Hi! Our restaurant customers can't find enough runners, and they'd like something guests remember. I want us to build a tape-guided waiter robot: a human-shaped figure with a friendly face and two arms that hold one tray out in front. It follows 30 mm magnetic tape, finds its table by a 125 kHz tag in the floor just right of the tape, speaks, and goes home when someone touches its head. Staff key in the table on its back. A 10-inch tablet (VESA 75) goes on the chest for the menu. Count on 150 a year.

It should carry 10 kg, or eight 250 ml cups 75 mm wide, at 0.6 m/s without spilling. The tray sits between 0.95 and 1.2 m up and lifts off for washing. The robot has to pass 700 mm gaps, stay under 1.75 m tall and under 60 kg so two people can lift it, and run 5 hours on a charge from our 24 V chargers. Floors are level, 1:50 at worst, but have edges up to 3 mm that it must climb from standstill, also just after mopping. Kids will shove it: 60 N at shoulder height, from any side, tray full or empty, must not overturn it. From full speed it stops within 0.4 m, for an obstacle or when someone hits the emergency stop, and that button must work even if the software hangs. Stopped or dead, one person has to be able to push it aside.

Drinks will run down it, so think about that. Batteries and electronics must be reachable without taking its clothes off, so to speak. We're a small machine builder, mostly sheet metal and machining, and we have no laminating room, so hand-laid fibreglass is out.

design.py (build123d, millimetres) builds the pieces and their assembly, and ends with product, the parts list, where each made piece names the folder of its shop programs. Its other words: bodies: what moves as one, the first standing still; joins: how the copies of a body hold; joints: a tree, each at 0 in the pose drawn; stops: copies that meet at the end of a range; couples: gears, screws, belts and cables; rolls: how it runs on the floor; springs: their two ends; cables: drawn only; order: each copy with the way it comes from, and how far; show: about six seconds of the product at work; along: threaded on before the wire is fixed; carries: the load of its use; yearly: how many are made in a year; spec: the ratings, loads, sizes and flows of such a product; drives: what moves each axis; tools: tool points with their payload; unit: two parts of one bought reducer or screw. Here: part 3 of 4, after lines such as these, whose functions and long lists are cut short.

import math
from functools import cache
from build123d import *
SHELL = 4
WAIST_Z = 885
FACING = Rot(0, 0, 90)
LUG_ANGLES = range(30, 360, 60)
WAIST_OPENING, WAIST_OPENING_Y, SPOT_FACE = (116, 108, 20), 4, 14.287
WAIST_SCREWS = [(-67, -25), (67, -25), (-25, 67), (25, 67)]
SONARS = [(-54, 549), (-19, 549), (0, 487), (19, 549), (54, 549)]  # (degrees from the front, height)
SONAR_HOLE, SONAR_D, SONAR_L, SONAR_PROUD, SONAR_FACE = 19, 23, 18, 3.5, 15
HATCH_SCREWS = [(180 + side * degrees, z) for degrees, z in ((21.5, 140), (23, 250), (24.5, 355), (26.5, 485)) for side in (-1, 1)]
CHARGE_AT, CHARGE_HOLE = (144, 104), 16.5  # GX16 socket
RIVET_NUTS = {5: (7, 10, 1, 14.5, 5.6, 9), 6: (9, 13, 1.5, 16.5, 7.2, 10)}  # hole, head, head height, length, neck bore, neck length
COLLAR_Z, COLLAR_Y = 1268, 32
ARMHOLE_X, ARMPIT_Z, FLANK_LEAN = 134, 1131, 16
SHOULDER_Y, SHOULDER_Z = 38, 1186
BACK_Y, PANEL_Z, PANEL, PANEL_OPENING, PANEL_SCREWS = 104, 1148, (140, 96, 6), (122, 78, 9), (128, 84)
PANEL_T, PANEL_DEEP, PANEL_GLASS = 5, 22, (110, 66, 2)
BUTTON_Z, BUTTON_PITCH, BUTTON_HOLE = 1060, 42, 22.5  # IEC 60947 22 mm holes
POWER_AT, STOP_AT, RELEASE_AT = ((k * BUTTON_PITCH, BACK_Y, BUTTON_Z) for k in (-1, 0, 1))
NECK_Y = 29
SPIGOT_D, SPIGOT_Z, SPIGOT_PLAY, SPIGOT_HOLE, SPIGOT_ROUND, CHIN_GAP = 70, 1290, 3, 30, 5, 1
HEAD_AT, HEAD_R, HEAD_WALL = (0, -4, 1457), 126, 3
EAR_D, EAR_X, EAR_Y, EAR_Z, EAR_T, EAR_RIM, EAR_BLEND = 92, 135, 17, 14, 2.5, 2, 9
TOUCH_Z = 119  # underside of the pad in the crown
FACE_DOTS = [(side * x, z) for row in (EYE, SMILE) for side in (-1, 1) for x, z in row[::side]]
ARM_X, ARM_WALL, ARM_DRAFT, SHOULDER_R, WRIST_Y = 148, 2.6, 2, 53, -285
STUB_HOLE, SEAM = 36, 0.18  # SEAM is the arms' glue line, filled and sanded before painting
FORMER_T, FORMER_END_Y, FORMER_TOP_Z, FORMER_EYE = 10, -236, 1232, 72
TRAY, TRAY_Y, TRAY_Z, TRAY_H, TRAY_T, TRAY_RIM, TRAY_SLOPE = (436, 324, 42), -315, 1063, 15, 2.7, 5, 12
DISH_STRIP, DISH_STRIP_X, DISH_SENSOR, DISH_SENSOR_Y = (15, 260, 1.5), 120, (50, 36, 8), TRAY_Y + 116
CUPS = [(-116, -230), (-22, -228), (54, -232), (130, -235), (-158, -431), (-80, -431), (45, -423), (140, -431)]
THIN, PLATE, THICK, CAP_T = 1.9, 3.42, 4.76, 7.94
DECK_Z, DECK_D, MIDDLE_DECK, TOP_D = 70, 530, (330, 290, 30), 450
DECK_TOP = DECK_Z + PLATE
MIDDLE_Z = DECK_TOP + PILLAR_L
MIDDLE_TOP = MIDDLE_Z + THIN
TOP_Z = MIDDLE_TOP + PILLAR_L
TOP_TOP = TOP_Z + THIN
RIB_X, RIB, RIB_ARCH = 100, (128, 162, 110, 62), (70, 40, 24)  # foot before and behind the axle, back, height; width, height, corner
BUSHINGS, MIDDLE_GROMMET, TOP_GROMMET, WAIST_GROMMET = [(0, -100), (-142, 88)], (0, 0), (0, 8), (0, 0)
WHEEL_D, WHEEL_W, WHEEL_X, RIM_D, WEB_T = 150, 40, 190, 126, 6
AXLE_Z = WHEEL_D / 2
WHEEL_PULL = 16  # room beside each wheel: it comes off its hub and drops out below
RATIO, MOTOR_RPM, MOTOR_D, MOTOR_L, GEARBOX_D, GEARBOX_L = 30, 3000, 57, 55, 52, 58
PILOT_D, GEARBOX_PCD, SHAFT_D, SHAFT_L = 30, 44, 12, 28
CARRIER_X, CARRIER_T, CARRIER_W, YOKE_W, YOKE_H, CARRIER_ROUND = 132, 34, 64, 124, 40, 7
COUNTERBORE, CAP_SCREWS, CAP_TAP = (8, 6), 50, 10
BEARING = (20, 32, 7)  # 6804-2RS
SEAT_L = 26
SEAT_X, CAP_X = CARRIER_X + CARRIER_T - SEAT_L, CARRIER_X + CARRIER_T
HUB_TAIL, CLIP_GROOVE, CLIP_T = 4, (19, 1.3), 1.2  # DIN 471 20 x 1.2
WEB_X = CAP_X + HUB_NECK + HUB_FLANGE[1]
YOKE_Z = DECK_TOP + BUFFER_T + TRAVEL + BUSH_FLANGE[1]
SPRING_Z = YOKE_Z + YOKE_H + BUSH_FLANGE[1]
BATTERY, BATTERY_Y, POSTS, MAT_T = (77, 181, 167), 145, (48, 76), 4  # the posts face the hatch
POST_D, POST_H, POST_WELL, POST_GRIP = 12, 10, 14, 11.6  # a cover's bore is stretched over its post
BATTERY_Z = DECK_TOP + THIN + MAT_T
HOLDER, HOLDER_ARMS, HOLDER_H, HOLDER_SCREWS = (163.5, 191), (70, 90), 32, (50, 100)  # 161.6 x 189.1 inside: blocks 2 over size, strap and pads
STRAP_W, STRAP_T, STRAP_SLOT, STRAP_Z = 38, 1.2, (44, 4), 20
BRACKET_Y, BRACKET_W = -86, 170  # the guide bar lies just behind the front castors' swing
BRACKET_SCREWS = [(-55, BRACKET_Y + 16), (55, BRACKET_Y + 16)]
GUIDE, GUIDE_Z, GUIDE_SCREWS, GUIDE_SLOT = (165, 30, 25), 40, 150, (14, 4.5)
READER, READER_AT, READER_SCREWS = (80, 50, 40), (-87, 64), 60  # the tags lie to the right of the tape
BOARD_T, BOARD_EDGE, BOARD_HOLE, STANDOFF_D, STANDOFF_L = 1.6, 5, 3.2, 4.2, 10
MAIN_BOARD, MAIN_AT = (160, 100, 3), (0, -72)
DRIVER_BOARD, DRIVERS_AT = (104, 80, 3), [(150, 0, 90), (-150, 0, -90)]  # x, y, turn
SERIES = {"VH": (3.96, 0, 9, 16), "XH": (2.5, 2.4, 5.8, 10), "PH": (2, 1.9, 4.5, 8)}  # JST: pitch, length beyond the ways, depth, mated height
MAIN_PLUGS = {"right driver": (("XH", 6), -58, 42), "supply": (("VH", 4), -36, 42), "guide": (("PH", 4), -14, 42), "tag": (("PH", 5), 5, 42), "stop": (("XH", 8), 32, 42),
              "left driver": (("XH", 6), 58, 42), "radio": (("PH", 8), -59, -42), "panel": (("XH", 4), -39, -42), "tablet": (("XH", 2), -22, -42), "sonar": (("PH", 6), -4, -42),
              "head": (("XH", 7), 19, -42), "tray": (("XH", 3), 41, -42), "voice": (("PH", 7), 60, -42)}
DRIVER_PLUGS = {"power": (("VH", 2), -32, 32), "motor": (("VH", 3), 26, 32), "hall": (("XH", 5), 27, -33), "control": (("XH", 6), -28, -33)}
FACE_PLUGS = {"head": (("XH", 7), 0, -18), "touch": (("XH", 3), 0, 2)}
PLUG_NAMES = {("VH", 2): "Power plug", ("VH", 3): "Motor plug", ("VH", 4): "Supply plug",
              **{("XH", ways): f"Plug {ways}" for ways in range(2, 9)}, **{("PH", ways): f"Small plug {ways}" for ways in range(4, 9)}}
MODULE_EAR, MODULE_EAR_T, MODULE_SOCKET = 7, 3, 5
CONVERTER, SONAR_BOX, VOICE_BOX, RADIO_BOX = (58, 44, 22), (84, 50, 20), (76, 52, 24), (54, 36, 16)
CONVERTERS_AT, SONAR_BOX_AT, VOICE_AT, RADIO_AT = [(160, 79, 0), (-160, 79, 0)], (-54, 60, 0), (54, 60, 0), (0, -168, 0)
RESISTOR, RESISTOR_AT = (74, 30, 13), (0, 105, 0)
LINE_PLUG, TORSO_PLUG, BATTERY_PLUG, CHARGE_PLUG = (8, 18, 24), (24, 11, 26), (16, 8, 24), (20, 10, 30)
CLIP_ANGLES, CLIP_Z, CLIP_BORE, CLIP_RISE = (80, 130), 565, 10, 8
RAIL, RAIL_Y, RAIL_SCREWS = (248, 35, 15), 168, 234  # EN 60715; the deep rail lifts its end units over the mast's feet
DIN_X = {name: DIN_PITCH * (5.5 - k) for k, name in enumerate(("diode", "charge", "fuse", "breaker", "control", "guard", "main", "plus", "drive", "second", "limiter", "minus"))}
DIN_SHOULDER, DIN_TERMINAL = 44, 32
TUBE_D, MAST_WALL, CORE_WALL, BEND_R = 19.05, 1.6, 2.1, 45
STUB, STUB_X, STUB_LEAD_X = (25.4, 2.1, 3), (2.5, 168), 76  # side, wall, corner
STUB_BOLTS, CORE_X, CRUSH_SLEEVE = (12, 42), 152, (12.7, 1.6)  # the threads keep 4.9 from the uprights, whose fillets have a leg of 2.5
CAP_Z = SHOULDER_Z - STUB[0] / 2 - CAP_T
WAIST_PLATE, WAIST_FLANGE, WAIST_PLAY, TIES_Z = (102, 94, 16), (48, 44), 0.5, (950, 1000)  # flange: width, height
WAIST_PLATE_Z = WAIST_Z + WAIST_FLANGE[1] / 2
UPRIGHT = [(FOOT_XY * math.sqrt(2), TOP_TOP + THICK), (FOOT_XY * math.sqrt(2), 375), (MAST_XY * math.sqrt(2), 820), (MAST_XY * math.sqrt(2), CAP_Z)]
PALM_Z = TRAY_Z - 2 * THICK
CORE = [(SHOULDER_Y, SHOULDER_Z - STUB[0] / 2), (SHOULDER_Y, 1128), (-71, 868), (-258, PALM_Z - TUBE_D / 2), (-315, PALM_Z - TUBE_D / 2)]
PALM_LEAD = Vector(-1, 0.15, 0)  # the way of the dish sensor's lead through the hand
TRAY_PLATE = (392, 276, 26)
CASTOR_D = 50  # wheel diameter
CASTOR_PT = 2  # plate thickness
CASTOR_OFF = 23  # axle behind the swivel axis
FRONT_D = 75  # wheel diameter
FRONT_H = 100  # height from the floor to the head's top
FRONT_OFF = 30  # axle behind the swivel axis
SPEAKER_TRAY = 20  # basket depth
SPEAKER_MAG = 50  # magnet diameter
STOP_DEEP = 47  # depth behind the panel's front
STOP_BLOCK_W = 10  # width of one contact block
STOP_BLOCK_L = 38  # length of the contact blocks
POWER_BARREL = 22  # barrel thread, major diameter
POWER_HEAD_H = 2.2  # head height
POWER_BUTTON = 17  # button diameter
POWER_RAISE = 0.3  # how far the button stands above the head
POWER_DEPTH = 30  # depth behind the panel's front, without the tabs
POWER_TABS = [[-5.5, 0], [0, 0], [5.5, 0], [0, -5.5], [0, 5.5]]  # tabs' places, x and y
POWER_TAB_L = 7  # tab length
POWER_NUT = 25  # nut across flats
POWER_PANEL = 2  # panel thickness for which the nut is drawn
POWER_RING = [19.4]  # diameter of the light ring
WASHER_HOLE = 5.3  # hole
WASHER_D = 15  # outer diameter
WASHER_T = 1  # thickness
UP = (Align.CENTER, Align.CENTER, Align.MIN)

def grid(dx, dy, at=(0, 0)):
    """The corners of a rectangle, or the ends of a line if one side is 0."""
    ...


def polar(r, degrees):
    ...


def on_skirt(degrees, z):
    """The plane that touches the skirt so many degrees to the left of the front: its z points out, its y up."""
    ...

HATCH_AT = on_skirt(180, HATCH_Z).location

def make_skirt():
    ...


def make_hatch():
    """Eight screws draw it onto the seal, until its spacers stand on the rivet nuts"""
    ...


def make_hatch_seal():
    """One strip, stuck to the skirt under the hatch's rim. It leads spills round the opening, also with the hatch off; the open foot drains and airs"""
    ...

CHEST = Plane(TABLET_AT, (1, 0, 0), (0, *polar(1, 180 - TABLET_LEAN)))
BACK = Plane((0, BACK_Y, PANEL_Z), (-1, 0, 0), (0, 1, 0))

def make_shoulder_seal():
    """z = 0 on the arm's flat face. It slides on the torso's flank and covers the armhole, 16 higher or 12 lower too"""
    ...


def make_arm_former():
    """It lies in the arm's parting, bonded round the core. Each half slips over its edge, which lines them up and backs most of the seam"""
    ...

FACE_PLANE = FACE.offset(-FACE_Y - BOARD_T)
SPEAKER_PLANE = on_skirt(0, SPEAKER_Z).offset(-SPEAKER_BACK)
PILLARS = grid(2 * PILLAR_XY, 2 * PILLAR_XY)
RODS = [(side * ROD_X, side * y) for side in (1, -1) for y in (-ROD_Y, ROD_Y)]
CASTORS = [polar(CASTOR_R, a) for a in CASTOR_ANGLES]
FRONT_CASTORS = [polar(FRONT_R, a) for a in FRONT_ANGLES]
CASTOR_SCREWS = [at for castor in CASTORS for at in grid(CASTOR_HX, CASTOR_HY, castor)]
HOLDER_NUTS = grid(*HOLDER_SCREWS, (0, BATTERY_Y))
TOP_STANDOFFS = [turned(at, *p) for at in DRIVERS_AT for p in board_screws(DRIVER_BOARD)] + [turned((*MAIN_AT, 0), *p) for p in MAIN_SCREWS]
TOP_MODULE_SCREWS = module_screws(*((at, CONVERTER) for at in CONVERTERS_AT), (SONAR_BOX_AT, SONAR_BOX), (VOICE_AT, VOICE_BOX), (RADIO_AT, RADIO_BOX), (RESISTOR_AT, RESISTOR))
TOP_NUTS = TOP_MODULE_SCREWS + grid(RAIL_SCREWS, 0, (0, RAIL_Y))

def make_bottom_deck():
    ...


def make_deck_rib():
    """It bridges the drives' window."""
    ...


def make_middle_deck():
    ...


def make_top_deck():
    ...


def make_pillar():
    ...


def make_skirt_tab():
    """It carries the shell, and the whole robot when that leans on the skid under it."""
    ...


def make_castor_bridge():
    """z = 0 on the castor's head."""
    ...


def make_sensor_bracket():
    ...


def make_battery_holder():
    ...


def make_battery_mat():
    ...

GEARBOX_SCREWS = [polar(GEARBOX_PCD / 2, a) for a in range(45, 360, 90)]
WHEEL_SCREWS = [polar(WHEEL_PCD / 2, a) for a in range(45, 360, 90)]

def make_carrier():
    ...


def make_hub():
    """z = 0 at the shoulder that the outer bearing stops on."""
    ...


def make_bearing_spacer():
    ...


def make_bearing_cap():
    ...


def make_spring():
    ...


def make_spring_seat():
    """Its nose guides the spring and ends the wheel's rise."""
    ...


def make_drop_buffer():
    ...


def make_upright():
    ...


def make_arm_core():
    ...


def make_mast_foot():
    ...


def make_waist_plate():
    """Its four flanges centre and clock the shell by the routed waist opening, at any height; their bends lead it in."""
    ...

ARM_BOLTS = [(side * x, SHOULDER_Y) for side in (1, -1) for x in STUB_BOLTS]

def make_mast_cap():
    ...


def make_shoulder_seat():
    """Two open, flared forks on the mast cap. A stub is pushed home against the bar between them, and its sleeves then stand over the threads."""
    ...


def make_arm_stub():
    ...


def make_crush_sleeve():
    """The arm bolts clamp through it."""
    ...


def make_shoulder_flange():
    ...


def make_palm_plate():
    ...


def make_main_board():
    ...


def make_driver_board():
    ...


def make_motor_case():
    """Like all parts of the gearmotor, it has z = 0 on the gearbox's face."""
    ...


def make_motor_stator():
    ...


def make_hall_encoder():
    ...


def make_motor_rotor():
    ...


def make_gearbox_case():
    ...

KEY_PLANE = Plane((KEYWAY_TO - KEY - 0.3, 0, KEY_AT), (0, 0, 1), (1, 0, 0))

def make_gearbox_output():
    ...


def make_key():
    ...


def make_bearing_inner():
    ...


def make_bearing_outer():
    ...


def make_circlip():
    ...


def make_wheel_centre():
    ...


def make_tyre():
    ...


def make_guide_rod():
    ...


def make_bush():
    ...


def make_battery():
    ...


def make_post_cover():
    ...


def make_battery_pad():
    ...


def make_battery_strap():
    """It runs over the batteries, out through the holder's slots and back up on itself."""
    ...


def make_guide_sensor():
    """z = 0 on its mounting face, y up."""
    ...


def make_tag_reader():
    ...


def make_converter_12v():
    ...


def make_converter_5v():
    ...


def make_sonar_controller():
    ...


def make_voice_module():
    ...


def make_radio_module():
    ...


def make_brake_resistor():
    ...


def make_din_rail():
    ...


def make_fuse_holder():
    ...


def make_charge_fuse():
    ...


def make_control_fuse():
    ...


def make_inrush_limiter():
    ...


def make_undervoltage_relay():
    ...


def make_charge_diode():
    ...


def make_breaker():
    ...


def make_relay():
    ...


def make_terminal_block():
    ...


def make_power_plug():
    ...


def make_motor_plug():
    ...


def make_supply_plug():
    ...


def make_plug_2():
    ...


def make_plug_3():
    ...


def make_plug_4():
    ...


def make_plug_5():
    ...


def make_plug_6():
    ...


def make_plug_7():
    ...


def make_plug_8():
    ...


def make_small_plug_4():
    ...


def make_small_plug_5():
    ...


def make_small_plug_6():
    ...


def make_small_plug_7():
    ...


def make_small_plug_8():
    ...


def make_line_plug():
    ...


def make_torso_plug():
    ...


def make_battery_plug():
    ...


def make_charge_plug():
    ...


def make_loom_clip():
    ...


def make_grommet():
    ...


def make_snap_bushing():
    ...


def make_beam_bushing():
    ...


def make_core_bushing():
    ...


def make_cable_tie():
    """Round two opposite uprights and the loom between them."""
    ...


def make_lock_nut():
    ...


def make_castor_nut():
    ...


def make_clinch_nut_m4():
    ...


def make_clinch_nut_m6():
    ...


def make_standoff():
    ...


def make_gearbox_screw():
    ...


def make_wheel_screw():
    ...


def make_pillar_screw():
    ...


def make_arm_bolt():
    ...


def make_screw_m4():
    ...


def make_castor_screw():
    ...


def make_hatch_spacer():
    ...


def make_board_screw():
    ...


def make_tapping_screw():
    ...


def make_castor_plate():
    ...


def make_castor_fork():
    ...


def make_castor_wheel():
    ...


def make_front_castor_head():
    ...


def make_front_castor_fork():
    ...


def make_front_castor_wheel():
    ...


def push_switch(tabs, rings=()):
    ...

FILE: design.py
def make_power_switch():
    return push_switch(POWER_TABS, POWER_RING)


def make_power_button():
    with BuildPart() as button:
        with Locations((0, 0, POWER_HEAD_H - 2.5)):
            Cylinder(POWER_BUTTON / 2, 2.5 + POWER_RAISE, align=UP)
        fillet(button.edges().sort_by(Axis.Z)[-1], 0.25)
    return button.part


def make_power_nut():
    with BuildPart() as nut:
        with BuildSketch(Plane.XY.offset(-POWER_PANEL)):
            RegularPolygon(POWER_NUT / 2, 6, major_radius=False)
            Circle(POWER_BARREL / 2 + 0.04, mode=Mode.SUBTRACT)
        extrude(amount=-3)
    return nut.part


def make_release_switch():
    return push_switch(POWER_TABS[:3])


def make_release_button():
    return make_power_button()


def make_release_nut():
    return make_power_nut()


def make_washer():
    with BuildPart() as washer:
        Cylinder(WASHER_D / 2, WASHER_T, align=UP)
        fillet(washer.edges().filter_by(GeomType.CIRCLE).sort_by(Axis.Z)[-1], 0.2 * WASHER_T)  # the punch rolls one edge over
        Hole(WASHER_HOLE / 2)
    return washer.part


# ---------------------------------------------------------------- places

FLIP = Rot(180, 0, 0)
SIDES = [Rot(0, 0, 0), Rot(0, 0, 180)]  # the left drive unit, and the same turned round for the right
HEAD = Pos(HEAD_AT)


def world(v):
    """A point or a way of the robot, as it stands turned."""
    return [round(c, 3) for c in (FACING * Pos(v)).position]


def above(points, z):
    return [Pos(x, y, z) for x, y in points]


def below(points, z):
    return [Pos(x, y, z) * FLIP for x, y in points]


def on(places, points, z=0):
    return [place * Pos(x, y, z) for place in places for x, y in points]


def axles(*xs):
    return [side * Plane((x, 0, AXLE_Z), (0, 1, 0), (1, 0, 0)).location for side in SIDES for x in xs]


def seated(at, z):
    return Pos(at[0], at[1], z) * Rot(0, 0, at[2])


MAIN = Pos(*MAIN_AT, TOP_Z + STANDOFF_L)
DRIVERS = [seated(at, TOP_Z + STANDOFF_L) for at in DRIVERS_AT]
FACE_AT = HEAD * FACE_PLANE.location
SOCKETS = {(board, name): (kind, place * Pos(x, y, 0) * side) for board, place, side, plugs in (
    ("Main board-1", MAIN, Pos(0, 0, BOARD_T), MAIN_PLUGS), ("Driver board-1", DRIVERS[0], Pos(0, 0, BOARD_T), DRIVER_PLUGS),
    ("Driver board-2", DRIVERS[1], Pos(0, 0, BOARD_T), DRIVER_PLUGS), ("Face board-1", FACE_AT, FLIP, FACE_PLUGS)) for name, (kind, x, y) in plugs.items()}
ON_RAIL = {name: Pos(x, RAIL_Y, TOP_TOP + RAIL[2]) for name, x in DIN_X.items()}
BATTERIES = above(grid(BATTERY[0], 0, (0, BATTERY_Y)), BATTERY_Z)
EARS = [HEAD * Plane((side * EAR_X, EAR_Y, EAR_Z), z_dir=(side, 0, 0)).location for side in (1, -1)]
SHOULDERS = [Pos(0, SHOULDER_Y, SHOULDER_Z) * side for side in SIDES]
GUIDE_AT = Plane((0, BRACKET_Y - THIN / 2, GUIDE_Z), (1, 0, 0), (0, -1, 0)).location
STOP, POWER, RELEASE = (Plane(at, BACK.x_dir, BACK.z_dir).location for at in (STOP_AT, POWER_AT, RELEASE_AT))
CHARGE = on_skirt(*CHARGE_AT).location
SONAR_PLACES = [on_skirt(*at).location for at in SONARS]
CORNERS = [Rot(0, 0, a) for a in range(45, 360, 90)]
CASTOR_PLACES = [seated((x, y, -90), DECK_Z) for x, y in CASTORS]
FRONT_PLACES = [seated((x, y, 90), FRONT_H) for x, y in FRONT_CASTORS]
HATCH_NUTS = [on_skirt(*at).location for at in HATCH_SCREWS]
BAFFLE = SPEAKER_PLANE.offset(-0.8).location
NECK_PLUG, ARM_PLUG, WRIST_PLUG = Pos(0, NECK_Y, SPIGOT_Z + 8), Pos(44, 48, PANEL_Z - 38), Plane((56, TRAY_Y + 40, TRAY_Z - 14), (0, 0, 1), (0, 1, 0)).location
TORSO_PLUG_AT = Pos(0, 50, PANEL_Z - 38)  # like the arm's plug, just behind the touch panel's opening
*BATTERY_PLUGS, CHARGE_PLUG_AT = above([(-BATTERY[0] / 2, 236), (BATTERY[0] / 2, 236), (84, 226)], TOP_Z - 30)  # just behind the hatch
CLIPS = {side: [on_skirt(side * a, CLIP_Z).offset(-SHELL - 0.1).location * FLIP for a in CLIP_ANGLES] for side in (1, -1)}
DISH_STRIPS = above(grid(2 * DISH_STRIP_X, 0, (0, TRAY_Y)), TRAY_Z)
DISH_SENSOR_AT = Pos(0, DISH_SENSOR_Y, TRAY_Z - THICK)


def sockets(series, ways):
    return [place for kind, place in SOCKETS.values() if kind == (series, ways)]


# ---------------------------------------------------------------- wiring

X, Y, Z = Vector(1, 0, 0), Vector(0, 1, 0), Vector(0, 0, 1)


def port(place, at, way=Z, body="frame"):
    """A point of a piece, and the way that its lead leaves it."""
    return body, (place * Pos(at)).position, (place * Pos(way)).position - place.position


def socket(name, board="Main board-1", x=0):
    (series, ways), place = SOCKETS[board, name]
    return port(place, (x, 0, SERIES[series][3]))


def terminal(name, end, x=0, out=0):
    return port(ON_RAIL[name], (x, end * (DIN_TERMINAL + out), DIN_SHOULDER))

def outlet(at, size, x, row):
    return port(seated(at, TOP_TOP), (x, row * (size[1] / 2 - 8), size[2] + MODULE_SOCKET))


def post(k, side):
    return port(BATTERIES[k], (side * POSTS[0] / 2, POSTS[1], BATTERY[2] - POST_WELL + POST_H))


def via(x, y, z, way=None):
    return "frame", Vector(x, y, z), way


def lane(at, degrees, *heights, way=Z, r=7):
    """One of the places side by side in a grommet."""
    x, y = polar(r, degrees)
    return [via(at[0] + x, at[1] + y, z, way) for z in heights]


def cable(d, colour, *stops):
    body, point, way = stops[-1]
    stops = [*stops[:-1], (body, point, -way)]
    ways = [(stops[k + 1][1] - p).normalized() + (p - stops[k - 1][1]).normalized() if w is None else w for k, (b, p, w) in enumerate(stops)]
    return {"d": d, "finish": f"{colour} rubber", "through": [[b, world(p), world(w.normalized())] for (b, p, _), w in zip(stops, ways)]}


def bow(a, b, rise):
    """From a over to b in an arch."""
    middle, span = (a[1] + b[1]) / 2, b[1] - a[1]
    return a, via(middle.X, middle.Y, max(a[1].Z, b[1].Z) + rise, Vector(span.X, span.Y, 0)), b


def up_the_mast(k):
    """Eight leads lie side by side between two uprights. In the waist's grommet the two thin ones lie in the middle."""
    spot, (degrees, r) = polar(4.2 * (k - 2.5), 45), ((195, 7), (255, 7), (135, 7), (315, 7), (75, 7), (15, 7), (45, 2), (225, 2))[k]
    return [*lane(WAIST_GROMMET, degrees, 560, 840, WAIST_PLATE_Z + 10, r=r), *lane(spot, 0, TIES_Z[0] - 5, TIES_Z[-1] + 10, r=0)]


def round_the_skirt(side, k):
    """Through the clips on one side of the skirt, from its front to the hatch, and in between the rear uprights."""
    y, z = polar(2.6, 90 * k)
    return [*(port(clip, (0, y, CLIP_RISE + z), X * side) for clip in CLIPS[side]), via(side * (70 + 4 * k), 160, 520), via(side * (40 + 4 * k), 104, 440)]


def wiring():
    top = lambda a: lane(TOP_GROMMET, a, TOP_TOP + 22, TOP_Z - 10, way=-Z)
    middle = lambda a: lane(MIDDLE_GROMMET, a, MIDDLE_TOP + 22, MIDDLE_Z - 12, way=-Z)
    down = lambda start, a, rise: [*bow(start, top(a)[0], rise), top(a)[1], *middle(a)]
    converter = lambda k, x: port(seated(CONVERTERS_AT[k], TOP_TOP), (x, CONVERTER[1] / 2, 10), Y)
    resistor = lambda end, y=10: port(seated(RESISTOR_AT, TOP_TOP), (end * RESISTOR[0] / 2, y, 6), X * end)
    foot = lambda place, x=0: port(place, (x, 0, 0), -Z)
    head = lambda place, size, x=0: port(place, (x, 0, size[2]))
    battery = lambda k, pole: head(BATTERY_PLUGS[k], BATTERY_PLUG, 4 * pole)
    charger = lambda x: head(CHARGE_PLUG_AT, CHARGE_PLUG, x)
    link = lambda a, b, end, rise=11, out=0: bow(terminal(a, end, -3, out), terminal(b, end, 3, out), rise)
    leads = [
        *(cable(3, colour, post(k, pole), foot(BATTERY_PLUGS[k], 4 * pole)) for k in (0, 1) for colour, pole in (("red", 1), ("black", -1))),  # bolted on at the bench
        cable(3, "black", *bow(battery(0, 1), battery(1, -1), 24)),  # the two blocks in series
        cable(3, "red", *bow(battery(1, 1), terminal("fuse", 1), 22)),
        cable(3, "black", *bow(battery(0, -1), terminal("minus", 1, 4, 4), 24)),
        *(cable(3, "red", *link(a, b, end)) for a, b, end in (("diode", "charge", 1), ("charge", "fuse", -1), ("fuse", "breaker", -1), ("breaker", "control", 1),
                                                              ("main", "plus", -1), ("plus", "drive", 1), ("drive", "second", -1), ("second", "limiter", 1))),
        cable(3, "red", *link("breaker", "main", 1, 18, 5)),
        *(cable(3, "red", *link(name, "limiter", -1, rise, out)) for name, rise, out in (("drive", 20, -6), ("second", 11, 0))),  # the NC contacts
        *(cable(3, "red", terminal(name, -1, 0, 5), via(x, 116, 390), via(x - 12, RESISTOR_AT[1] + y, 345, -Z), resistor(-1, y)) for name, x, y in (("drive", -52, 8), ("second", -66, 11))),
        cable(2, "red", *link("control", "guard", -1)),
        cable(2, "black", *link("guard", "minus", 1, 32, -2)),
        cable(2, "black", *link("main", "minus", 1, 26, -5)),  # return of the main relay's coil and of the button's lamp
        cable(2, "black", *link("limiter", "minus", 1, out=-8)),  # return of its timer and bypass
        *(cable(2, "yellow", *link(a, b, -1, rise, -3)) for a, b, rise in (("main", "drive", 22), ("drive", "second", 15))),  # the stop button's core goes on to both coils
        cable(3, "yellow", socket("stop", x=-7), via(14, 40, 430, Y), terminal("drive", -1, 6, 5)),
        *(cable(d, colour, port(CHARGE, (x / 2, y, -12), -Z), via(140 + x, 204, 140), via(94 + x, 222, 230), foot(CHARGE_PLUG_AT, x))
          for d, colour, x, y in ((3, "red", 6, 0), (3, "black", -6, 0), (2, "yellow", 0, 3))),
        cable(3, "red", charger(6), via(94, 214, 384, Z), via(99, 168, 404, -Y), terminal("diode", -1)),
        cable(3, "black", charger(-6), via(50, 222, 400, -X), via(-72, 214, 406, -X), terminal("minus", 1, -4)),
        cable(2, "yellow", charger(0), via(84, 218, 392, Z), via(70, 140, 420), via(48, 50, 412), via(38, -10, 384), socket("stop", x=7)),
    ]
    for k, (side, name) in enumerate(((1, "left"), (-1, "right"))):
        board = f"Driver board-{k + 1}"
        motor = lambda y: port(axles(CARRIER_X)[k], (side * y, MOTOR_D / 2 + 2, 10 - GEARBOX_L - MOTOR_L), Y, f"{name} carrier")
        leads += [
            *(cable(3, colour, terminal(start, -1, 2 * side - 1, 6), via(-62 + 10 * side + pin, 100, 400), via(side * 96 + pin, 44, 384 + pin), socket("power", board, pin))
              for colour, start, pin in (("red", "limiter", 2), ("black", "minus", -2))),
            *(cable(3, colour, terminal(start, -1, 3 * side, out), via(side * 124, 132, 398 + pin, X * side), via(side * (160 + pin), 124, 352, -Z), converter(k, side * pin))
              for colour, start, out, pin in (("red", "plus", 5, 2), ("black", "minus", 0, -2))),
            cable(3, "orange", socket("supply"), via(side * 70 - 10, 0, 392), via(side * 168, 90, 372), via(side * 176, 120, 346, -Z), converter(k, side * 16)),
            cable(4, "grey", *bow(socket(f"{name} driver"), socket("control", board), 40)),
            cable(5, "black", *down(socket("motor", board), 90 - 40 * side, 34), via(side * 16, 16, 148), motor(4)),
            cable(4, "grey", *down(socket("hall", board), 90 - 100 * side, 48), via(side * 18, -14, 148), motor(-4)),
        ]
    leads += [
        cable(4, "blue", *down(socket("guide"), 300, 20), via(0, -56, 140), via(*BUSHINGS[0], DECK_TOP + 12, -Z), port(GUIDE_AT, (0, GUIDE[1] / 2 + 9, 13), Y)),
        cable(4, "blue", *down(socket("tag"), 240, 20), via(-44, 4, 162), via(-112, 52, 152), via(-136, 82, 122), *lane(BUSHINGS[1], 0, DECK_TOP + 14, DECK_Z - 4, way=-Z, r=0),
              port(Pos(*READER_AT, DECK_Z), (-READER[0] / 2, 0, -24), -X)),
        cable(4, "grey", socket("sonar"), via(-22, -70, 404, Y), via(-40, 20, 404, Y), outlet(SONAR_BOX_AT, SONAR_BOX, 10, -1)),
        cable(4, "grey", socket("voice"), via(60, -70, 404, Y), via(58, 20, 404, Y), outlet(VOICE_AT, VOICE_BOX, 4, -1)),
        cable(4, "grey", *bow(socket("radio"), outlet(RADIO_AT, RADIO_BOX, -14, 1), 30)),
        *(cable(2, colour, port(BAFFLE, (x, -SPEAKER_MAG / 2 - 8, -SPEAKER_TRAY - 1), -Y), via(40 + x, -116, 720), via(140, -104, 600 + x), *round_the_skirt(1, k), outlet(VOICE_AT, VOICE_BOX, x, 1))
          for k, colour, x in ((1, "red", 3), (2, "black", -3))),
    ]
    for k, ((degrees, z), place) in enumerate(zip(SONARS, SONAR_PLACES)):
        side = 1 if degrees > 0 else -1
        along = [port(on_skirt(side * a, CLIP_Z + 4 * k).location, (0, 0, -38), X * side) for a in (36, 62) if a > abs(degrees) + 10]
        leads.append(cable(3, "black", port(place, (0, 0, -SONAR_L), -Z), port(place, (side * 20, 4, -SONAR_L - 16), X * side), *along,
                           *round_the_skirt(side, k), outlet(SONAR_BOX_AT, SONAR_BOX, 13 * (k - 2), 1)))
    core = [via(CORE_X, p.X, p.Y, Vector(0, t.X, t.Y)) for edge in FilletPolyline(*CORE, radius=BEND_R).edges() for p, t in ((edge @ u, edge % u) for u in (0.5, 1))]
    face = lambda name: socket(name, "Face board-1")
    to_torso = lambda x: bow(via(x, 12, PANEL_Z - 20, Z), head(TORSO_PLUG_AT, TORSO_PLUG, x), 18)
    return leads + [
        cable(4, "grey", socket("tablet"), via(-16, -60, 450), *up_the_mast(0), *to_torso(-7)),
        cable(4, "yellow", terminal("guard", -1, -4, 4), via(8, 70, 470), *up_the_mast(4), *to_torso(0)),  # feed of the buttons
        cable(4, "yellow", terminal("main", -1, 4, 4), via(-4, 80, 470), *up_the_mast(5), *to_torso(7)),  # and back to the coils
        cable(4, "grey", foot(TORSO_PLUG_AT, -7), via(-30, 48, 1090, -X), via(-52, 10, 1096, -Y), via(-34, -48, 1116, X), via(0, -50, 1152, Z), port(CHEST.location, (0, 0, -10), -Z)),
        cable(2, "black", resistor(1), via(62, 108, 360, Z), via(22, 70, 480), *up_the_mast(6), *to_torso(3.5)),  # the brake's return, by way of the release button
        cable(2, "black", terminal("minus", -1, 6, 5), via(-56, 108, 430), via(-20, 66, 484), *up_the_mast(-1), *to_torso(-3.5)),
        *(cable(2, "black", foot(TORSO_PLUG_AT, 3.5 * side), via(28 + 4 * side, 50, 1070 + 4 * side), port(RELEASE, (x, y, -POWER_DEPTH - POWER_TAB_L), -Z))
          for side, (x, y) in zip((1, -1), POWER_TABS)),
        cable(4, "yellow", foot(TORSO_PLUG_AT), via(-26, 48, 1070), port(POWER, (0, 0, -POWER_DEPTH - POWER_TAB_L), -Z)),
        cable(4, "yellow", foot(TORSO_PLUG_AT, 7), port(STOP, (STOP_BLOCK_W / 2, STOP_BLOCK_L / 2, 8 - STOP_DEEP), Y)),
        cable(4, "grey", socket("head"), via(10, -62, 450), *up_the_mast(1), *(via(-3, -4, z, Z) for z in (CAP_Z - 10, SHOULDER_Z + 30)),
              via(0, NECK_Y, COLLAR_Z - SHELL, Z), foot(NECK_PLUG)),
        cable(4, "grey", head(NECK_PLUG, LINE_PLUG), via(0, NECK_Y + 30, HEAD_AT[2] - 60, Z), face("head")),  # with slack to draw the plug out of the spigot
        cable(4, "grey", socket("panel"), via(-30, -50, 450), *up_the_mast(2), via(-4, 38, 1030, Y), via(-23, 62, 1066, Z), via(-24, 60, 1120, Z),
              port(BACK.location, (26, -10, -PANEL_DEEP), -Z)),  # with slack to plug the panel in outside
        cable(3, "grey", socket("tray"), via(28, -60, 450), *up_the_mast(3), via(8, 38, 1062), via(32, 46, 1088), foot(ARM_PLUG)),
        # drawn through stub, core and hand at the bench, before its contacts get their housings and the arm is closed
        cable(3, "grey", head(ARM_PLUG, LINE_PLUG), *(via(STUB_LEAD_X, SHOULDER_Y, SHOULDER_Z - under, Z) for under in (18, 8)), via(STUB_LEAD_X + 14, SHOULDER_Y, SHOULDER_Z + 4, X),
              via(CORE_X - 14, SHOULDER_Y, SHOULDER_Z + 4, X), via(CORE_X, *CORE[0], -Z), *core[:-1], via(CORE_X + 4, CORE[-1][0] + 7, CORE[-1][1], -Y),
              *(via(*Vector(CORE_X, CORE[-1][0] - 5, CORE[-1][1]) + PALM_LEAD * s, PALM_LEAD) for s in (8, 76)), foot(WRIST_PLUG)),
        cable(3, "grey", head(WRIST_PLUG, LINE_PLUG), port(DISH_SENSOR_AT, (16, -DISH_SENSOR[1] / 2, -DISH_SENSOR[2] / 2), -Y)),
        *(cable(0.5, "black", port(strip, (0, DISH_STRIP[1] / 2, 0.7), Y), port(strip, (0, TRAY_PLATE[1] / 2, 0.7), Y), port(strip, (0, TRAY_PLATE[1] / 2 + 4, -3), -Z),
                port(strip, (0, TRAY_PLATE[1] / 2, -7), -Y), port(DISH_SENSOR_AT, (side * DISH_SENSOR[0] / 2, 0, -DISH_SENSOR[2] / 2), X * side))
          for side, strip in zip((-1, 1), DISH_STRIPS)),  # the strips' flat tails
        cable(3, "grey", face("touch"), via(0, HEAD_AT[1] - 6, HEAD_AT[2] + 50), port(HEAD, (0, 0, TOUCH_Z), -Z)),
    ]


# ---------------------------------------------------------------- bodies, joins and order of assembly

def copies(name, count, first=1):
    return [f"{name}-{k}" for k in range(first, first + count)]


def share(name, count, k):
    """The copies that belong to the k-th of several like units."""
    return copies(name, count, count * (k - 1) + 1)


def put(names, way=None, travel=40):
    return {"put": [names] if isinstance(names, str) else names, **({"from": world(way), "travel": travel} if way else {})}


def reach(names, *moves):
    """Put in through an opening; the moves lead from its place outward."""
    return {**put(names), "path": [world(move) for move in moves]}


def group(name, *steps):
    return {"group": name, "steps": steps}


def fast(names, to, how):
    return [[name, to, how] for name in names]


def plugs_of(board):
    return [f"{name}-{k}" for kind, name in PLUG_NAMES.items() for k, key in enumerate((key for key in SOCKETS if SOCKETS[key][0] == kind), 1) if key[0] == board]


UNITS = [(1, 1, "left"), (2, -1, "right")]
BOARDS = ["Main board-1", "Driver board-1", "Driver board-2", "Face board-1"]
RAIL_UNITS = ["Charge diode-1", "Charge fuse-1", "Fuse holder-1", "Breaker-1", "Control fuse-1", "Undervoltage relay-1", *copies("Relay", 3), "Inrush limiter-1", *copies("Terminal block", 2)]
WAIST_NUTS = copies("Rivet nut M5", len(WAIST_SCREWS), len(HATCH_SCREWS) + 1)
# Each castor: its joints' name, its pieces' name, its number, its place, trail and wheel
SWIVELS = [(piece.lower(), piece, k, at, trail, d) for piece, places, trail, d in (("Front castor", FRONT_CASTORS, FRONT_OFF, FRONT_D), ("Castor", CASTORS, CASTOR_OFF, CASTOR_D))
           for k, at in enumerate(places, 1)]
MOTOR_FIXED = ["Motor case", "Motor stator", "Hall encoder", "Gearbox case"]


def drive_unit(k, side, name):
    out, (inner, outer) = X * side, (2 * k - 1, 2 * k)
    bearing = lambda n: [f"Bearing inner-{n}", f"Bearing outer-{n}"]
    return [
        group(f"{name} hub", put(f"Hub-{k}"), put(f"Bearing cap-{k}", -out), put(bearing(outer), -out), put(f"Bearing spacer-{k}", -out), put(bearing(inner), -out), put(f"Circlip-{k}", -out)),
        group(f"{name} gearmotor", put([f"{n}-{k}" for n in (*MOTOR_FIXED, "Motor rotor", "Gearbox output")]), put(f"Key-{k}", Y * side)),
        group(f"{name} slide", put(f"Carrier-{k}"), put(share("Bush", 2, k), Z), put(share("Bush", 2, k + 2), -Z))]


def fit_drive(k, side, name):
    """Gearmotor, hub and wheel come up from below, the way that they are changed later."""
    out, down = X * side, Z * -160
    return [put(f"@{name} slide", Z, 220), reach(f"@{name} gearmotor", out * -(SHAFT_L + 2), down), put(share("Gearbox screw", 4, k), out, 45),
            reach(f"@{name} hub", out * (SEAT_L + HUB_TAIL + 2), down), put(share("Screw M4", 4, k), out),
            reach([f"Wheel centre-{k}", f"Tyre-{k}"], out * (WHEEL_PULL + 1), down), put(share("Wheel screw", 4, k), out)]


def arm_unit(k, side, name):
    name = name.capitalize()
    return [
        group(f"{name} core", put(f"Arm stub-{k}"), put(share("Crush sleeve", 2, k), Z), put(f"Shoulder flange-{k}", X * side), put(f"Arm core-{k}", -Z), put(f"Palm plate-{k}", Z)),
        group(f"{name} arm", put(f"@{name} core"), *[put("Core bushing-1", -Y), put("Beam bushing-1", -Z), reach("Beam bushing-2", Z * 10, X * 40)] * (side > 0),
              put(f"Arm former-{k}", X * side), put(f"{name} arm inner-1", X * -side, 160), put(f"Shoulder seal-{k}", X * -side, 160), put(f"{name} arm outer-1", X * side), put(f"{name} hand-1", -Z))]


ORDER = [
    *(step for unit in UNITS for step in drive_unit(*unit) + arm_unit(*unit)),
    *(group(board, put(board), put(plugs_of(board), Z)) for board in BOARDS[:3]),
    group("face board", put("Face board-1"), put(copies("Face LED", len(FACE_DOTS)), -Y), put(plugs_of("Face board-1"), Y)),
    group("face", put("Face mount-1"), put("@face board", -Y, 60), put(copies("Tapping screw", 3, 5), -Y, 60)),
    group("head", put("Head-1"), put("Neck insert-1", -Y, 15), reach("Touch pad-1", Z * -125, Y * -170), put("@face", -Y, 90), put("Visor-1", -Y),
          *(put(f"{piece}-{k}", X * side) for k, side, name in UNITS for piece in ("Ear tape", "Ear rim", "Ear disc"))),
    group("middle deck", put("Middle deck-1"), put("Grommet-1", Z)),
    group("top deck", put("Top deck-1"), put(copies("Clinch nut M4", 14, 7), -Z), put(copies("Standoff", 14), -Z), put("Grommet-2", -Z),
          *(put(f"@{board}", Z) for board in BOARDS[:3]), put(copies("Board screw", 14), Z),
          put(["Converter 12V-1", "Converter 5V-1", "Sonar controller-1", "Voice module-1", "Radio module-1", "Brake resistor-1", "DIN rail-1"], Z),
          put(copies("Screw M4", 14, 19), Z), put(RAIL_UNITS[1:-1], Z)),
    *(group(f"battery {k}", put(f"Battery-{k}"), put(share("Post cover", 2, k), Z)) for k in (1, 2)),
    group("mast", put("Waist plate-1"), put(copies("Upright", 4), -Z, 300), put(copies("Mast foot", 4), -Z), put("Mast cap-1", Z), put("Shoulder seat-1", Z)),
    group("speaker", put("Speaker mount-1"), put([f"Speaker {part}-1" for part in ("frame", "magnet", "cone", "terminals")], -SPEAKER_PLANE.z_dir),
          put(copies("Tapping screw", 4), -SPEAKER_PLANE.z_dir)),
    group("skirt", put("Skirt-1"), put(copies("Rivet nut M6", 6), -Z), *(put(f"Rivet nut M5-{k}", on_skirt(*at).z_dir) for k, at in enumerate(HATCH_SCREWS, 1)),
          *(put(f"Sonar-{k}", on_skirt(*at).z_dir) for k, at in enumerate(SONARS, 1)),
          put("Charge socket-1", on_skirt(*CHARGE_AT).z_dir), reach("Charge nut-1", on_skirt(*CHARGE_AT).z_dir * -70, Z * -150),
          *(reach(f"Loom clip-{k}", Plane(clip).z_dir * 30, Z * -CLIP_Z) for k, clip in enumerate(CLIPS[1] + CLIPS[-1], 1)),
          *(reach(name, SPEAKER_PLANE.z_dir * -40, Z * -WAIST_Z) for name in ("Speaker membrane-1", "@speaker")), put("Hatch seal-1", Y)),
    group("hatch", put("Hatch-1"), put(copies("Hatch spacer", len(HATCH_SCREWS)), -Y)),
    group("torso", put("Torso-1"), put(WAIST_NUTS, -Z), put(["Tablet case-1", "Tablet bezel-1", "Tablet display-1"], CHEST.z_dir),
          reach(copies("Torso screw", 4), CHEST.z_dir * -80, Z * -330), put(["Stop body-1", "Stop head-1"], Y), put(["Power switch-1", "Power button-1"], Y, 50),
          put(["Release switch-1", "Release button-1"], Y, 50), *(reach(f"{name} nut-1", Y * -70, X * BUTTON_PITCH * side, Z * -240) for name, side in (("Power", 1), ("Release", -1))),
          *(reach(name, Y * -70, Z * -240) for name in ("Stop nut-1", "Stop contacts-1")),
          put(copies("Neck insert", 2, 2), Z), put(copies("Panel insert", 4), Y)),
    group("shell", put("@skirt"), put("@torso", Z), put(copies("Washer", 4), -Z, WAIST_Z), put(copies("Shell screw", 4), -Z, WAIST_Z)),
    group("tray plate", put("Tray plate-1"), put(copies("Tray stud", 4), Z), put(copies("Dish strip", 2), Z), put("Dish sensor-1", -Z)),
    group("tray", put("Tray-1"), put("Tray locator-1", -Z)),
    group("guide", put("Sensor bracket-1"), put("Guide sensor-1", -Y), put(copies("Screw M4", 2, 9), Y)),
    put("Bottom deck-1"), put(copies("Castor bridge", 2), Z), put(copies("Skirt tab", 6), -Z), put(copies("Deck rib", 2), Z),
    put(copies("Clinch nut M6", len(CASTOR_SCREWS)) + copies("Clinch nut M4", 2), Z), put(copies("Clinch nut M4", 4, 3), -Z), put(copies("Snap bushing", 2), Z),
    *(put([f"Castor {part}-{k}" for part in ("plate", "fork", "wheel")], -Z) for k in (1, 2)), *(put(share("Castor screw", 4, k), -Z, 20) for k in (1, 2)),
    *(put([f"Front castor {part}-{k}" for part in ("head", "fork", "wheel")], -Z, 70) for k in (1, 2)), put(copies("Castor nut", 2), Z),
    put("@guide", -Z), put(copies("Screw M4", 2, 11), -Z), put("Tag reader-1", -Z), put(copies("Screw M4", 2, 13), Z),
    put(copies("Guide rod", 4), Z), put(copies("Lock nut", 4), -Z), put(copies("Drop buffer", 4), Z, 150),
    *(step for unit in UNITS for step in fit_drive(*unit)), put(copies("Spring", 4), Z, 90), put(copies("Spring seat", 4), Z, 90),
    put("Battery holder-1", Z), put(copies("Screw M4", 4, 15), Z), put("Battery mat-1", Z), put("Battery pad-1", -Y), put("Battery pad-2", Y),
    put("@battery 1", Z), put("@battery 2", Z), {"put": ["Battery strap-1"], "in_place": "threaded"},
    put(copies("Pillar", 4), Z), put(copies("Pillar screw", 4), -Z), put("@middle deck", Z, 80), put(copies("Lock nut", 4, 5), Z),
    put(copies("Pillar", 4, 5), Z), put("@top deck", Z), put("@mast", Z, 100), put(copies("Lock nut", 4, 9), Z), put([RAIL_UNITS[0], RAIL_UNITS[-1]], Z),
    put("Grommet-3", Z), {"put": copies("Cable tie", 2), "in_place": "tied"},
    put("@shell", Z, 1200), put(copies("Skid", 6), -Z), put(copies("Hem screw", 6), -Z),
    *(reach(f"@{name.capitalize()} arm", X * 8 * side, Z * 6, X * 142 * side) for k, side, name in UNITS), put(copies("Arm bolt", 4), Z, 120),
    reach(["Torso plug-1", "Line plug-2"], Z * 12, Y * 80), put(["Touch panel-1", "Panel glass-1"], Y), put(copies("Panel screw", 4), Y),
    put("@tray plate", Z), put(copies("Tray nut", 4), -Z), put("Line plug-3", -Z),
    put("Neck-1", Z), put(copies("Torso screw", 2, 5), Z, 110), put("Neck liner-1", Z), put("Line plug-1", Z, 90), put("@head", Z, 90), put("Neck screw-1", -Y),
    put(["Charge plug-1", *copies("Battery plug", 2)], Y, 80), put("@hatch", Y), *(put(f"Hatch screw-{k}", on_skirt(*at).z_dir) for k, at in enumerate(HATCH_SCREWS, 1)),
    put("@tray", Z), put(copies("Cup", len(CUPS)), Z, 100)]

JOINS = [
    *fast(copies("Skirt tab", 6) + copies("Castor bridge", 2), "Bottom deck-1", "weld"),  # the crush sleeves are TIG-fused without filler and dressed flush, and all other welds are MIG fillets
    *fast(copies("Deck rib", 2), "Bottom deck-1", "weld"),  # in short runs, side and side about, so that the deck stays flat
    *(join for k in range(1, 5) for join in fast([f"Mast foot-{k}", "Waist plate-1", "Mast cap-1"], f"Upright-{k}", "weld")), ["Shoulder seat-1", "Mast cap-1", "weld"],
    *(join for k, side, name in UNITS for arm in [name.capitalize()] for join in (
        *fast([f"Shoulder flange-{k}", f"Arm core-{k}", *share("Crush sleeve", 2, k)], f"Arm stub-{k}", "weld"), [f"Palm plate-{k}", f"Arm core-{k}", "weld"],
        *fast([f"Shoulder flange-{k}", f"{arm} arm outer-1"], f"{arm} arm inner-1", "glue"), [f"{arm} hand-1", f"Palm plate-{k}", "glue"],
        *fast([f"Arm core-{k}", f"{arm} arm inner-1", f"{arm} arm outer-1"], f"Arm former-{k}", "glue"),  # gap-filling methacrylate, with a fillet each side of the core
        *fast([f"{arm} arm inner-1", f"{arm} arm outer-1"], f"{arm} hand-1", "glue"),
        *fast(share("Bush", 2, k) + share("Bush", 2, k + 2), f"Carrier-{k}", "press"), *fast(share("Bearing inner", 2, k), f"Hub-{k}", "press"))),
    *(join for board in BOARDS for join in fast(plugs_of(board), board, "solder")), *fast(copies("Face LED", len(FACE_DOTS)), "Face board-1", "solder"),  # only a plug's socket is soldered
    *fast(RAIL_UNITS, "DIN rail-1", "snap"), *fast(copies("Cable tie", 2), "Upright-2", "tie"), ["Battery strap-1", "Battery holder-1", "tie"],  # the strap closes by hook and loop
    *([f"Grommet-{k}", f"{panel}-1", "snap"] for k, panel in enumerate(("Middle deck", "Top deck", "Waist plate"), 1)), *fast(copies("Snap bushing", 2), "Bottom deck-1", "snap"),
    *fast(copies("Standoff", 14) + copies("Clinch nut M4", 14, 7), "Top deck-1", "press"),
    *fast(copies("Clinch nut M6", len(CASTOR_SCREWS)) + copies("Clinch nut M4", 6), "Bottom deck-1", "press"), *fast(copies("Tray stud", 4), "Tray plate-1", "press"),
    *(join for k in (1, 2) for join in fast(share("Post cover", 2, k), f"Battery-{k}", "press")),
    *fast(copies("Beam bushing", 2), "Arm stub-1", "snap"), ["Core bushing-1", "Arm core-1", "press"],
    *fast(copies("Panel insert", 4) + copies("Neck insert", 2, 2), "Torso-1", "press"), ["Neck insert-1", "Head-1", "press"],  # knurled, and melted in with a hot tip
    ["Panel glass-1", "Touch panel-1", "glue"],  # as sold
    ["Visor-1", "Face mount-1", "glue"],  # double-sided tape, which peels when warm and so opens the face board
    *fast(copies("Rivet nut M6", 6) + copies("Rivet nut M5", len(HATCH_SCREWS)), "Skirt-1", "crimp"), *fast(WAIST_NUTS, "Torso-1", "crimp"),
    *fast(copies("Sonar", len(SONARS)), "Skirt-1", "glue"),  # silicone: a head can be pushed out again
    ["Speaker mount-1", "Skirt-1", "glue"], *fast(["Face mount-1", "Touch pad-1"], "Head-1", "glue"),  # epoxy on bare, primed PA6
    *fast(copies("Ear tape", 2), "Head-1", "glue"), *([f"{piece}-{k}", f"Ear tape-{k}", "glue"] for k in (1, 2) for piece in ("Ear rim", "Ear disc")),  # the tape sticks on both faces
    *fast(copies("Battery pad", 2), "Battery holder-1", "glue"), *fast(copies("Loom clip", 4), "Skirt-1", "glue"), *fast([*copies("Dish strip", 2), "Dish sensor-1"], "Tray plate-1", "glue"),  # self-adhesive
    ["Hatch seal-1", "Skirt-1", "glue"], ["Neck liner-1", "Neck-1", "glue"], *fast(copies("Hatch spacer", len(HATCH_SCREWS)), "Hatch-1", "glue"),  # self-adhesive too
    ["Speaker membrane-1", "Skirt-1", "glue"], *([f"Shoulder seal-{k}", f"{name.capitalize()} arm inner-1", "glue"] for k, side, name in UNITS),  # and these
    ["Tray locator-1", "Tray-1", "glue"], *(["Tray-1", strip, "rests"] for strip in copies("Dish strip", 2)),  # the tray is lifted off to be washed
    *fast(copies("Cup", len(CUPS)), "Tray-1", "rests")]

STEEL, STRONG_STEEL, FRAME_COAT, WHITE = "mild steel S235", "structural steel S355", "grey paint", "white paint"
GEARMOTOR = f"brushless motor 57 mm, 24 V 60 W {MOTOR_RPM} rpm with Hall encoder and planetary gearbox {RATIO}:1, 4 N m"
CASTOR = "swivel castor, top plate 60 x 60, 50 x 20 rubber, 40 kg"
FRONT_CASTOR = "swivel castor, stem or bolt hole 75 x 25, M12 x 25, 60 kg"
STOP_BUTTON = "emergency stop button 22 mm, 40 mm head, twist release, 2 NC"
POWER_SWITCH = "panel push button 22 mm, latching, flush, 5 A, lit 24 V"
RELEASE_SWITCH = "panel push button 22 mm, momentary, flush, 5 A"
CHARGE_SOCKET = "GX aviation connector, 16 mm front-mounting panel socket, 3 pins, 7 A"
WHEEL = "drive wheel 150 x 40, rubber on aluminium, four holes on PCD 38"
SPEAKER = "full-range loudspeaker 78 x 78 x 34, 8 ohm, 10 W"
SCREEN = "tablet 10.1 inch, 5 V 8 W, VESA 75"
TOUCH_PANEL = "serial touch panel 5 inch, 12 V 3 W"


def made(material, finish, *names):
    return {name: {"folder": name.lower().replace(" ", "_"), "material": material, "finish": finish} for name in names}


def bought(what, material, finish, grams, *threads, **more):
    return {"bought": what, "material": material, "finish": finish, "grams": grams, **({"threads": threads} if threads else {}), **more}


def thread(male, d, pitch, start, end, at=(0, 0)):
    return {"male": male, "d": d, "pitch": pitch, "from": [*at, start], "to": [*at, end]}


if __name__ == "__main__":
    def each(places, piece):
        return [FACING * place * piece for place in places]

    screw_m4, tapping_screw, lock_nut, bush, pillar = make_screw_m4(), make_tapping_screw(), make_lock_nut(), make_bush(), make_pillar()
    standoffs = above(TOP_STANDOFFS, TOP_Z)
    assembly = Compound(children=[
        FACING * Pos(0, 0, DECK_Z) * make_bottom_deck(),  # Bottom deck-1
        FACING * Pos(0, 0, MIDDLE_Z) * make_middle_deck(),  # Middle deck-1
        FACING * Pos(0, 0, TOP_Z) * make_top_deck(),  # Top deck-1
        *each(above(PILLARS, DECK_TOP) + above(PILLARS, MIDDLE_TOP), pillar),  # Pillar
        *each(below(PILLARS, DECK_Z), make_pillar_screw()),  # Pillar screw
        *each([Rot(0, 0, a) for a in LUG_ANGLES], make_skirt_tab()),  # Skirt tab
        *each([Pos(x, 0, DECK_TOP) * Plane.YZ.location for x in (RIB_X, -RIB_X - PLATE)], make_deck_rib()),  # Deck rib
        *each(above(FRONT_CASTORS, FRONT_H), make_castor_bridge()),  # Castor bridge
        *each(FRONT_PLACES, make_front_castor_head()),  # Front castor head
        *each(FRONT_PLACES, make_front_castor_fork()),  # Front castor fork
        *each(FRONT_PLACES, make_front_castor_wheel()),  # Front castor wheel
        *each(above(FRONT_CASTORS, FRONT_H + THICK), make_castor_nut()),  # Castor nut
        *each(above(CASTOR_SCREWS, DECK_TOP), make_clinch_nut_m6()),  # Clinch nut M6
        *each(above(BRACKET_SCREWS, DECK_TOP) + below(HOLDER_NUTS, DECK_Z) + below(TOP_NUTS, TOP_Z), make_clinch_nut_m4()),  # Clinch nut M4
        *each(CASTOR_PLACES, make_castor_plate()),  # Castor plate
        *each(CASTOR_PLACES, make_castor_fork()),  # Castor fork
        *each(CASTOR_PLACES, make_castor_wheel()),  # Castor wheel
        *each(below(CASTOR_SCREWS, DECK_Z - CASTOR_PT), make_castor_screw()),  # Castor screw
        *each(axles(CARRIER_X), make_carrier()),  # Carrier
        *each(axles(CARRIER_X), make_motor_case()),  # Motor case
        *each(axles(CARRIER_X), make_motor_stator()),  # Motor stator
        *each(axles(CARRIER_X), make_hall_encoder()),  # Hall encoder
        *each(axles(CARRIER_X), make_motor_rotor()),  # Motor rotor
        *each(axles(CARRIER_X), make_gearbox_case()),  # Gearbox case
        *each(axles(CARRIER_X), make_gearbox_output()),  # Gearbox output
        *each([place * KEY_PLANE.location for place in axles(CARRIER_X)], make_key()),  # Key
        *each(on(axles(CAP_X - COUNTERBORE[1]), GEARBOX_SCREWS), make_gearbox_screw()),  # Gearbox screw
        *each(axles(SEAT_X, CAP_X - BEARING[2]), make_bearing_inner()),  # Bearing inner
        *each(axles(SEAT_X, CAP_X - BEARING[2]), make_bearing_outer()),  # Bearing outer
        *each(axles(SEAT_X + BEARING[2]), make_bearing_spacer()),  # Bearing spacer
        *each(axles(SEAT_X - CLIP_T), make_circlip()),  # Circlip
        *each(axles(CAP_X), make_bearing_cap()),  # Bearing cap
        *each(axles(CAP_X), make_hub()),  # Hub
        *each(axles(WHEEL_X), make_wheel_centre()),  # Wheel centre
        *each(axles(WHEEL_X), make_tyre()),  # Tyre
        *each(on(axles(WEB_X + WEB_T), WHEEL_SCREWS), make_wheel_screw()),  # Wheel screw
        *each(above(RODS, DECK_TOP), make_guide_rod()),  # Guide rod
        *each(above(RODS, DECK_TOP), make_drop_buffer()),  # Drop buffer
        *each([side * at for ends in (above(RODS[:2], YOKE_Z + YOKE_H), below(RODS[:2], YOKE_Z)) for side in SIDES for at in ends], bush),  # Bush
        *each(above(RODS, SPRING_Z), make_spring()),  # Spring
        *each(below(RODS, MIDDLE_Z), make_spring_seat()),  # Spring seat

        *each(below(RODS, DECK_Z) + above(RODS, MIDDLE_TOP) + above(PILLARS, TOP_TOP + THICK), lock_nut),  # Lock nut
        FACING * Pos(0, BATTERY_Y, DECK_TOP) * make_battery_holder(),  # Battery holder-1
        FACING * Pos(0, BATTERY_Y, DECK_TOP + THIN) * make_battery_mat(),  # Battery mat-1
        FACING * Pos(0, BATTERY_Y, DECK_TOP) * make_battery_strap(),  # Battery strap-1
        *each([Pos(0, BATTERY_Y, DECK_TOP + STRAP_Z) * side * Pos(0, (HOLDER[1] - THIN) / 2, 0) * Rot(90, 0, 0) for side in SIDES], make_battery_pad()),  # Battery pad
        *each(BATTERIES, make_battery()),  # Battery
        *each(on(BATTERIES, grid(POSTS[0], 0, (0, POSTS[1])), BATTERY[2] - POST_WELL), make_post_cover()),  # Post cover
        *each(BATTERY_PLUGS, make_battery_plug()),  # Battery plug
        FACING * make_sensor_bracket(),  # Sensor bracket-1
        FACING * GUIDE_AT * make_guide_sensor(),  # Guide sensor-1
        FACING * Pos(*READER_AT, DECK_Z) * make_tag_reader(),  # Tag reader-1
        *each(on(axles(CAP_X + THIN), grid(CAP_SCREWS, CAP_SCREWS)), screw_m4),  # Screw M4
        *each(on([GUIDE_AT * FLIP], grid(GUIDE_SCREWS, 0), THIN) + below(BRACKET_SCREWS, DECK_Z - THIN), screw_m4),  # Screw M4
        *each(above(grid(READER_SCREWS, 0, READER_AT), DECK_TOP) + above(HOLDER_NUTS, DECK_TOP + THIN), screw_m4),  # Screw M4
        *each(above(TOP_MODULE_SCREWS, TOP_TOP + MODULE_EAR_T), screw_m4),  # Screw M4
        *each(above(grid(RAIL_SCREWS, 0, (0, RAIL_Y)), TOP_TOP + 1), screw_m4),  # Screw M4
        *each(standoffs, make_standoff()),  # Standoff
        *each(on(standoffs, [(0, 0)], STANDOFF_L + BOARD_T), make_board_screw()),  # Board screw
        FACING * MAIN * make_main_board(),  # Main board-1
        *each(DRIVERS, make_driver_board()),  # Driver board
        *each(sockets("VH", 2), make_power_plug()),  # Power plug
        *each(sockets("VH", 3), make_motor_plug()),  # Motor plug
        *each(sockets("VH", 4), make_supply_plug()),  # Supply plug
        *each(sockets("XH", 2), make_plug_2()),  # Plug 2
        *each(sockets("XH", 3), make_plug_3()),  # Plug 3
        *each(sockets("XH", 4), make_plug_4()),  # Plug 4
        *each(sockets("XH", 5), make_plug_5()),  # Plug 5
        *each(sockets("XH", 6), make_plug_6()),  # Plug 6
        *each(sockets("XH", 7), make_plug_7()),  # Plug 7
        *each(sockets("XH", 8), make_plug_8()),  # Plug 8
        *each(sockets("PH", 4), make_small_plug_4()),  # Small plug 4
        *each(sockets("PH", 5), make_small_plug_5()),  # Small plug 5
        *each(sockets("PH", 6), make_small_plug_6()),  # Small plug 6
        *each(sockets("PH", 7), make_small_plug_7()),  # Small plug 7
        *each(sockets("PH", 8), make_small_plug_8()),  # Small plug 8
        FACING * seated(CONVERTERS_AT[0], TOP_TOP) * make_converter_12v(),  # Converter 12V-1
        FACING * seated(CONVERTERS_AT[1], TOP_TOP) * make_converter_5v(),  # Converter 5V-1
        FACING * seated(SONAR_BOX_AT, TOP_TOP) * make_sonar_controller(),  # Sonar controller-1
        FACING * seated(VOICE_AT, TOP_TOP) * make_voice_module(),  # Voice module-1
        FACING * seated(RADIO_AT, TOP_TOP) * make_radio_module(),  # Radio module-1
        FACING * Pos(0, RAIL_Y, TOP_TOP) * make_din_rail(),  # DIN rail-1
        FACING * seated(RESISTOR_AT, TOP_TOP) * make_brake_resistor(),  # Brake resistor-1
        FACING * ON_RAIL["diode"] * make_charge_diode(),  # Charge diode-1
        FACING * ON_RAIL["charge"] * make_charge_fuse(),  # Charge fuse-1
        FACING * ON_RAIL["fuse"] * make_fuse_holder(),  # Fuse holder-1
        FACING * ON_RAIL["breaker"] * make_breaker(),  # Breaker-1
        FACING * ON_RAIL["control"] * make_control_fuse(),  # Control fuse-1
        FACING * ON_RAIL["guard"] * make_undervoltage_relay(),  # Undervoltage relay-1
        *each([ON_RAIL["main"], ON_RAIL["drive"], ON_RAIL["second"]], make_relay()),  # Relay
        FACING * ON_RAIL["limiter"] * make_inrush_limiter(),  # Inrush limiter-1
        *each([ON_RAIL["plus"], ON_RAIL["minus"]], make_terminal_block()),  # Terminal block
        *each(above([MIDDLE_GROMMET], MIDDLE_Z) + above([TOP_GROMMET], TOP_Z) + above([WAIST_GROMMET], WAIST_PLATE_Z), make_grommet()),  # Grommet
        *each(above(BUSHINGS, DECK_Z), make_snap_bushing()),  # Snap bushing
        *each(CORNERS, make_upright()),  # Upright
        *each(on(CORNERS, [(0, UPRIGHT[0][0])], TOP_TOP), make_mast_foot()),  # Mast foot
        FACING * Pos(0, WAIST_OPENING_Y, WAIST_PLATE_Z) * make_waist_plate(),  # Waist plate-1
        FACING * Pos(0, 0, CAP_Z) * make_mast_cap(),  # Mast cap-1
        *each([Pos(0, 0, z) * CORNERS[0] for z in TIES_Z], make_cable_tie()),  # Cable tie
        FACING * Pos(0, 0, CAP_Z + CAP_T) * make_shoulder_seat(),  # Shoulder seat-1
        *each(below([(STUB_LEAD_X, SHOULDER_Y)], CAP_Z + CAP_T + STUB[1]) + above([(CORE_X, SHOULDER_Y)], CAP_Z + CAP_T), make_beam_bushing()),  # Beam bushing
        *each(SHOULDERS, make_arm_stub()),  # Arm stub
        *each(above(ARM_BOLTS, SHOULDER_Z - STUB[0] / 2), make_crush_sleeve()),  # Crush sleeve
        *each([place * Plane.YZ.offset(ARMHOLE_X + ARM_WALL + SEAM).location for place in SHOULDERS], make_shoulder_flange()),  # Shoulder flange
        *each([place * Plane.YZ.offset(ARMHOLE_X).location for place in SHOULDERS], make_shoulder_seal()),  # Shoulder seal
        *each([Pos(CORE_X, 0, 0), Pos(-CORE_X, 0, 0)], make_arm_core()),  # Arm core
        FACING * Pos(CORE_X, *CORE[-1]) * Rot(90, 0, 0) * make_core_bushing(),  # Core bushing-1
        *each([Plane.YZ.offset(side * ARM_X - FORMER_T / 2).location for side in (1, -1)], make_arm_former()),  # Arm former
        *each([NECK_PLUG, ARM_PLUG, WRIST_PLUG], make_line_plug()),  # Line plug
        FACING * TORSO_PLUG_AT * make_torso_plug(),  # Torso plug-1
        FACING * CHARGE_PLUG_AT * make_charge_plug(),  # Charge plug-1
        *each(CLIPS[1] + CLIPS[-1], make_loom_clip()),  # Loom clip
        *each([Pos(0, 0, PALM_Z), Pos(0, 0, PALM_Z + THICK) * Rot(0, 180, 0)], make_palm_plate()),  # Palm plate
        *each(above(ARM_BOLTS, SHOULDER_Z + STUB[0] / 2), make_arm_bolt()),  # Arm bolt
        FACING * make_skirt(),  # Skirt-1
        FACING * HATCH_AT * make_hatch(),  # Hatch-1
        FACING * HATCH_AT * make_hatch_seal(),  # Hatch seal-1
        *each(on(HATCH_NUTS, [(0, 0)], RIVET_NUTS[5][2]), make_hatch_spacer()),  # Hatch spacer
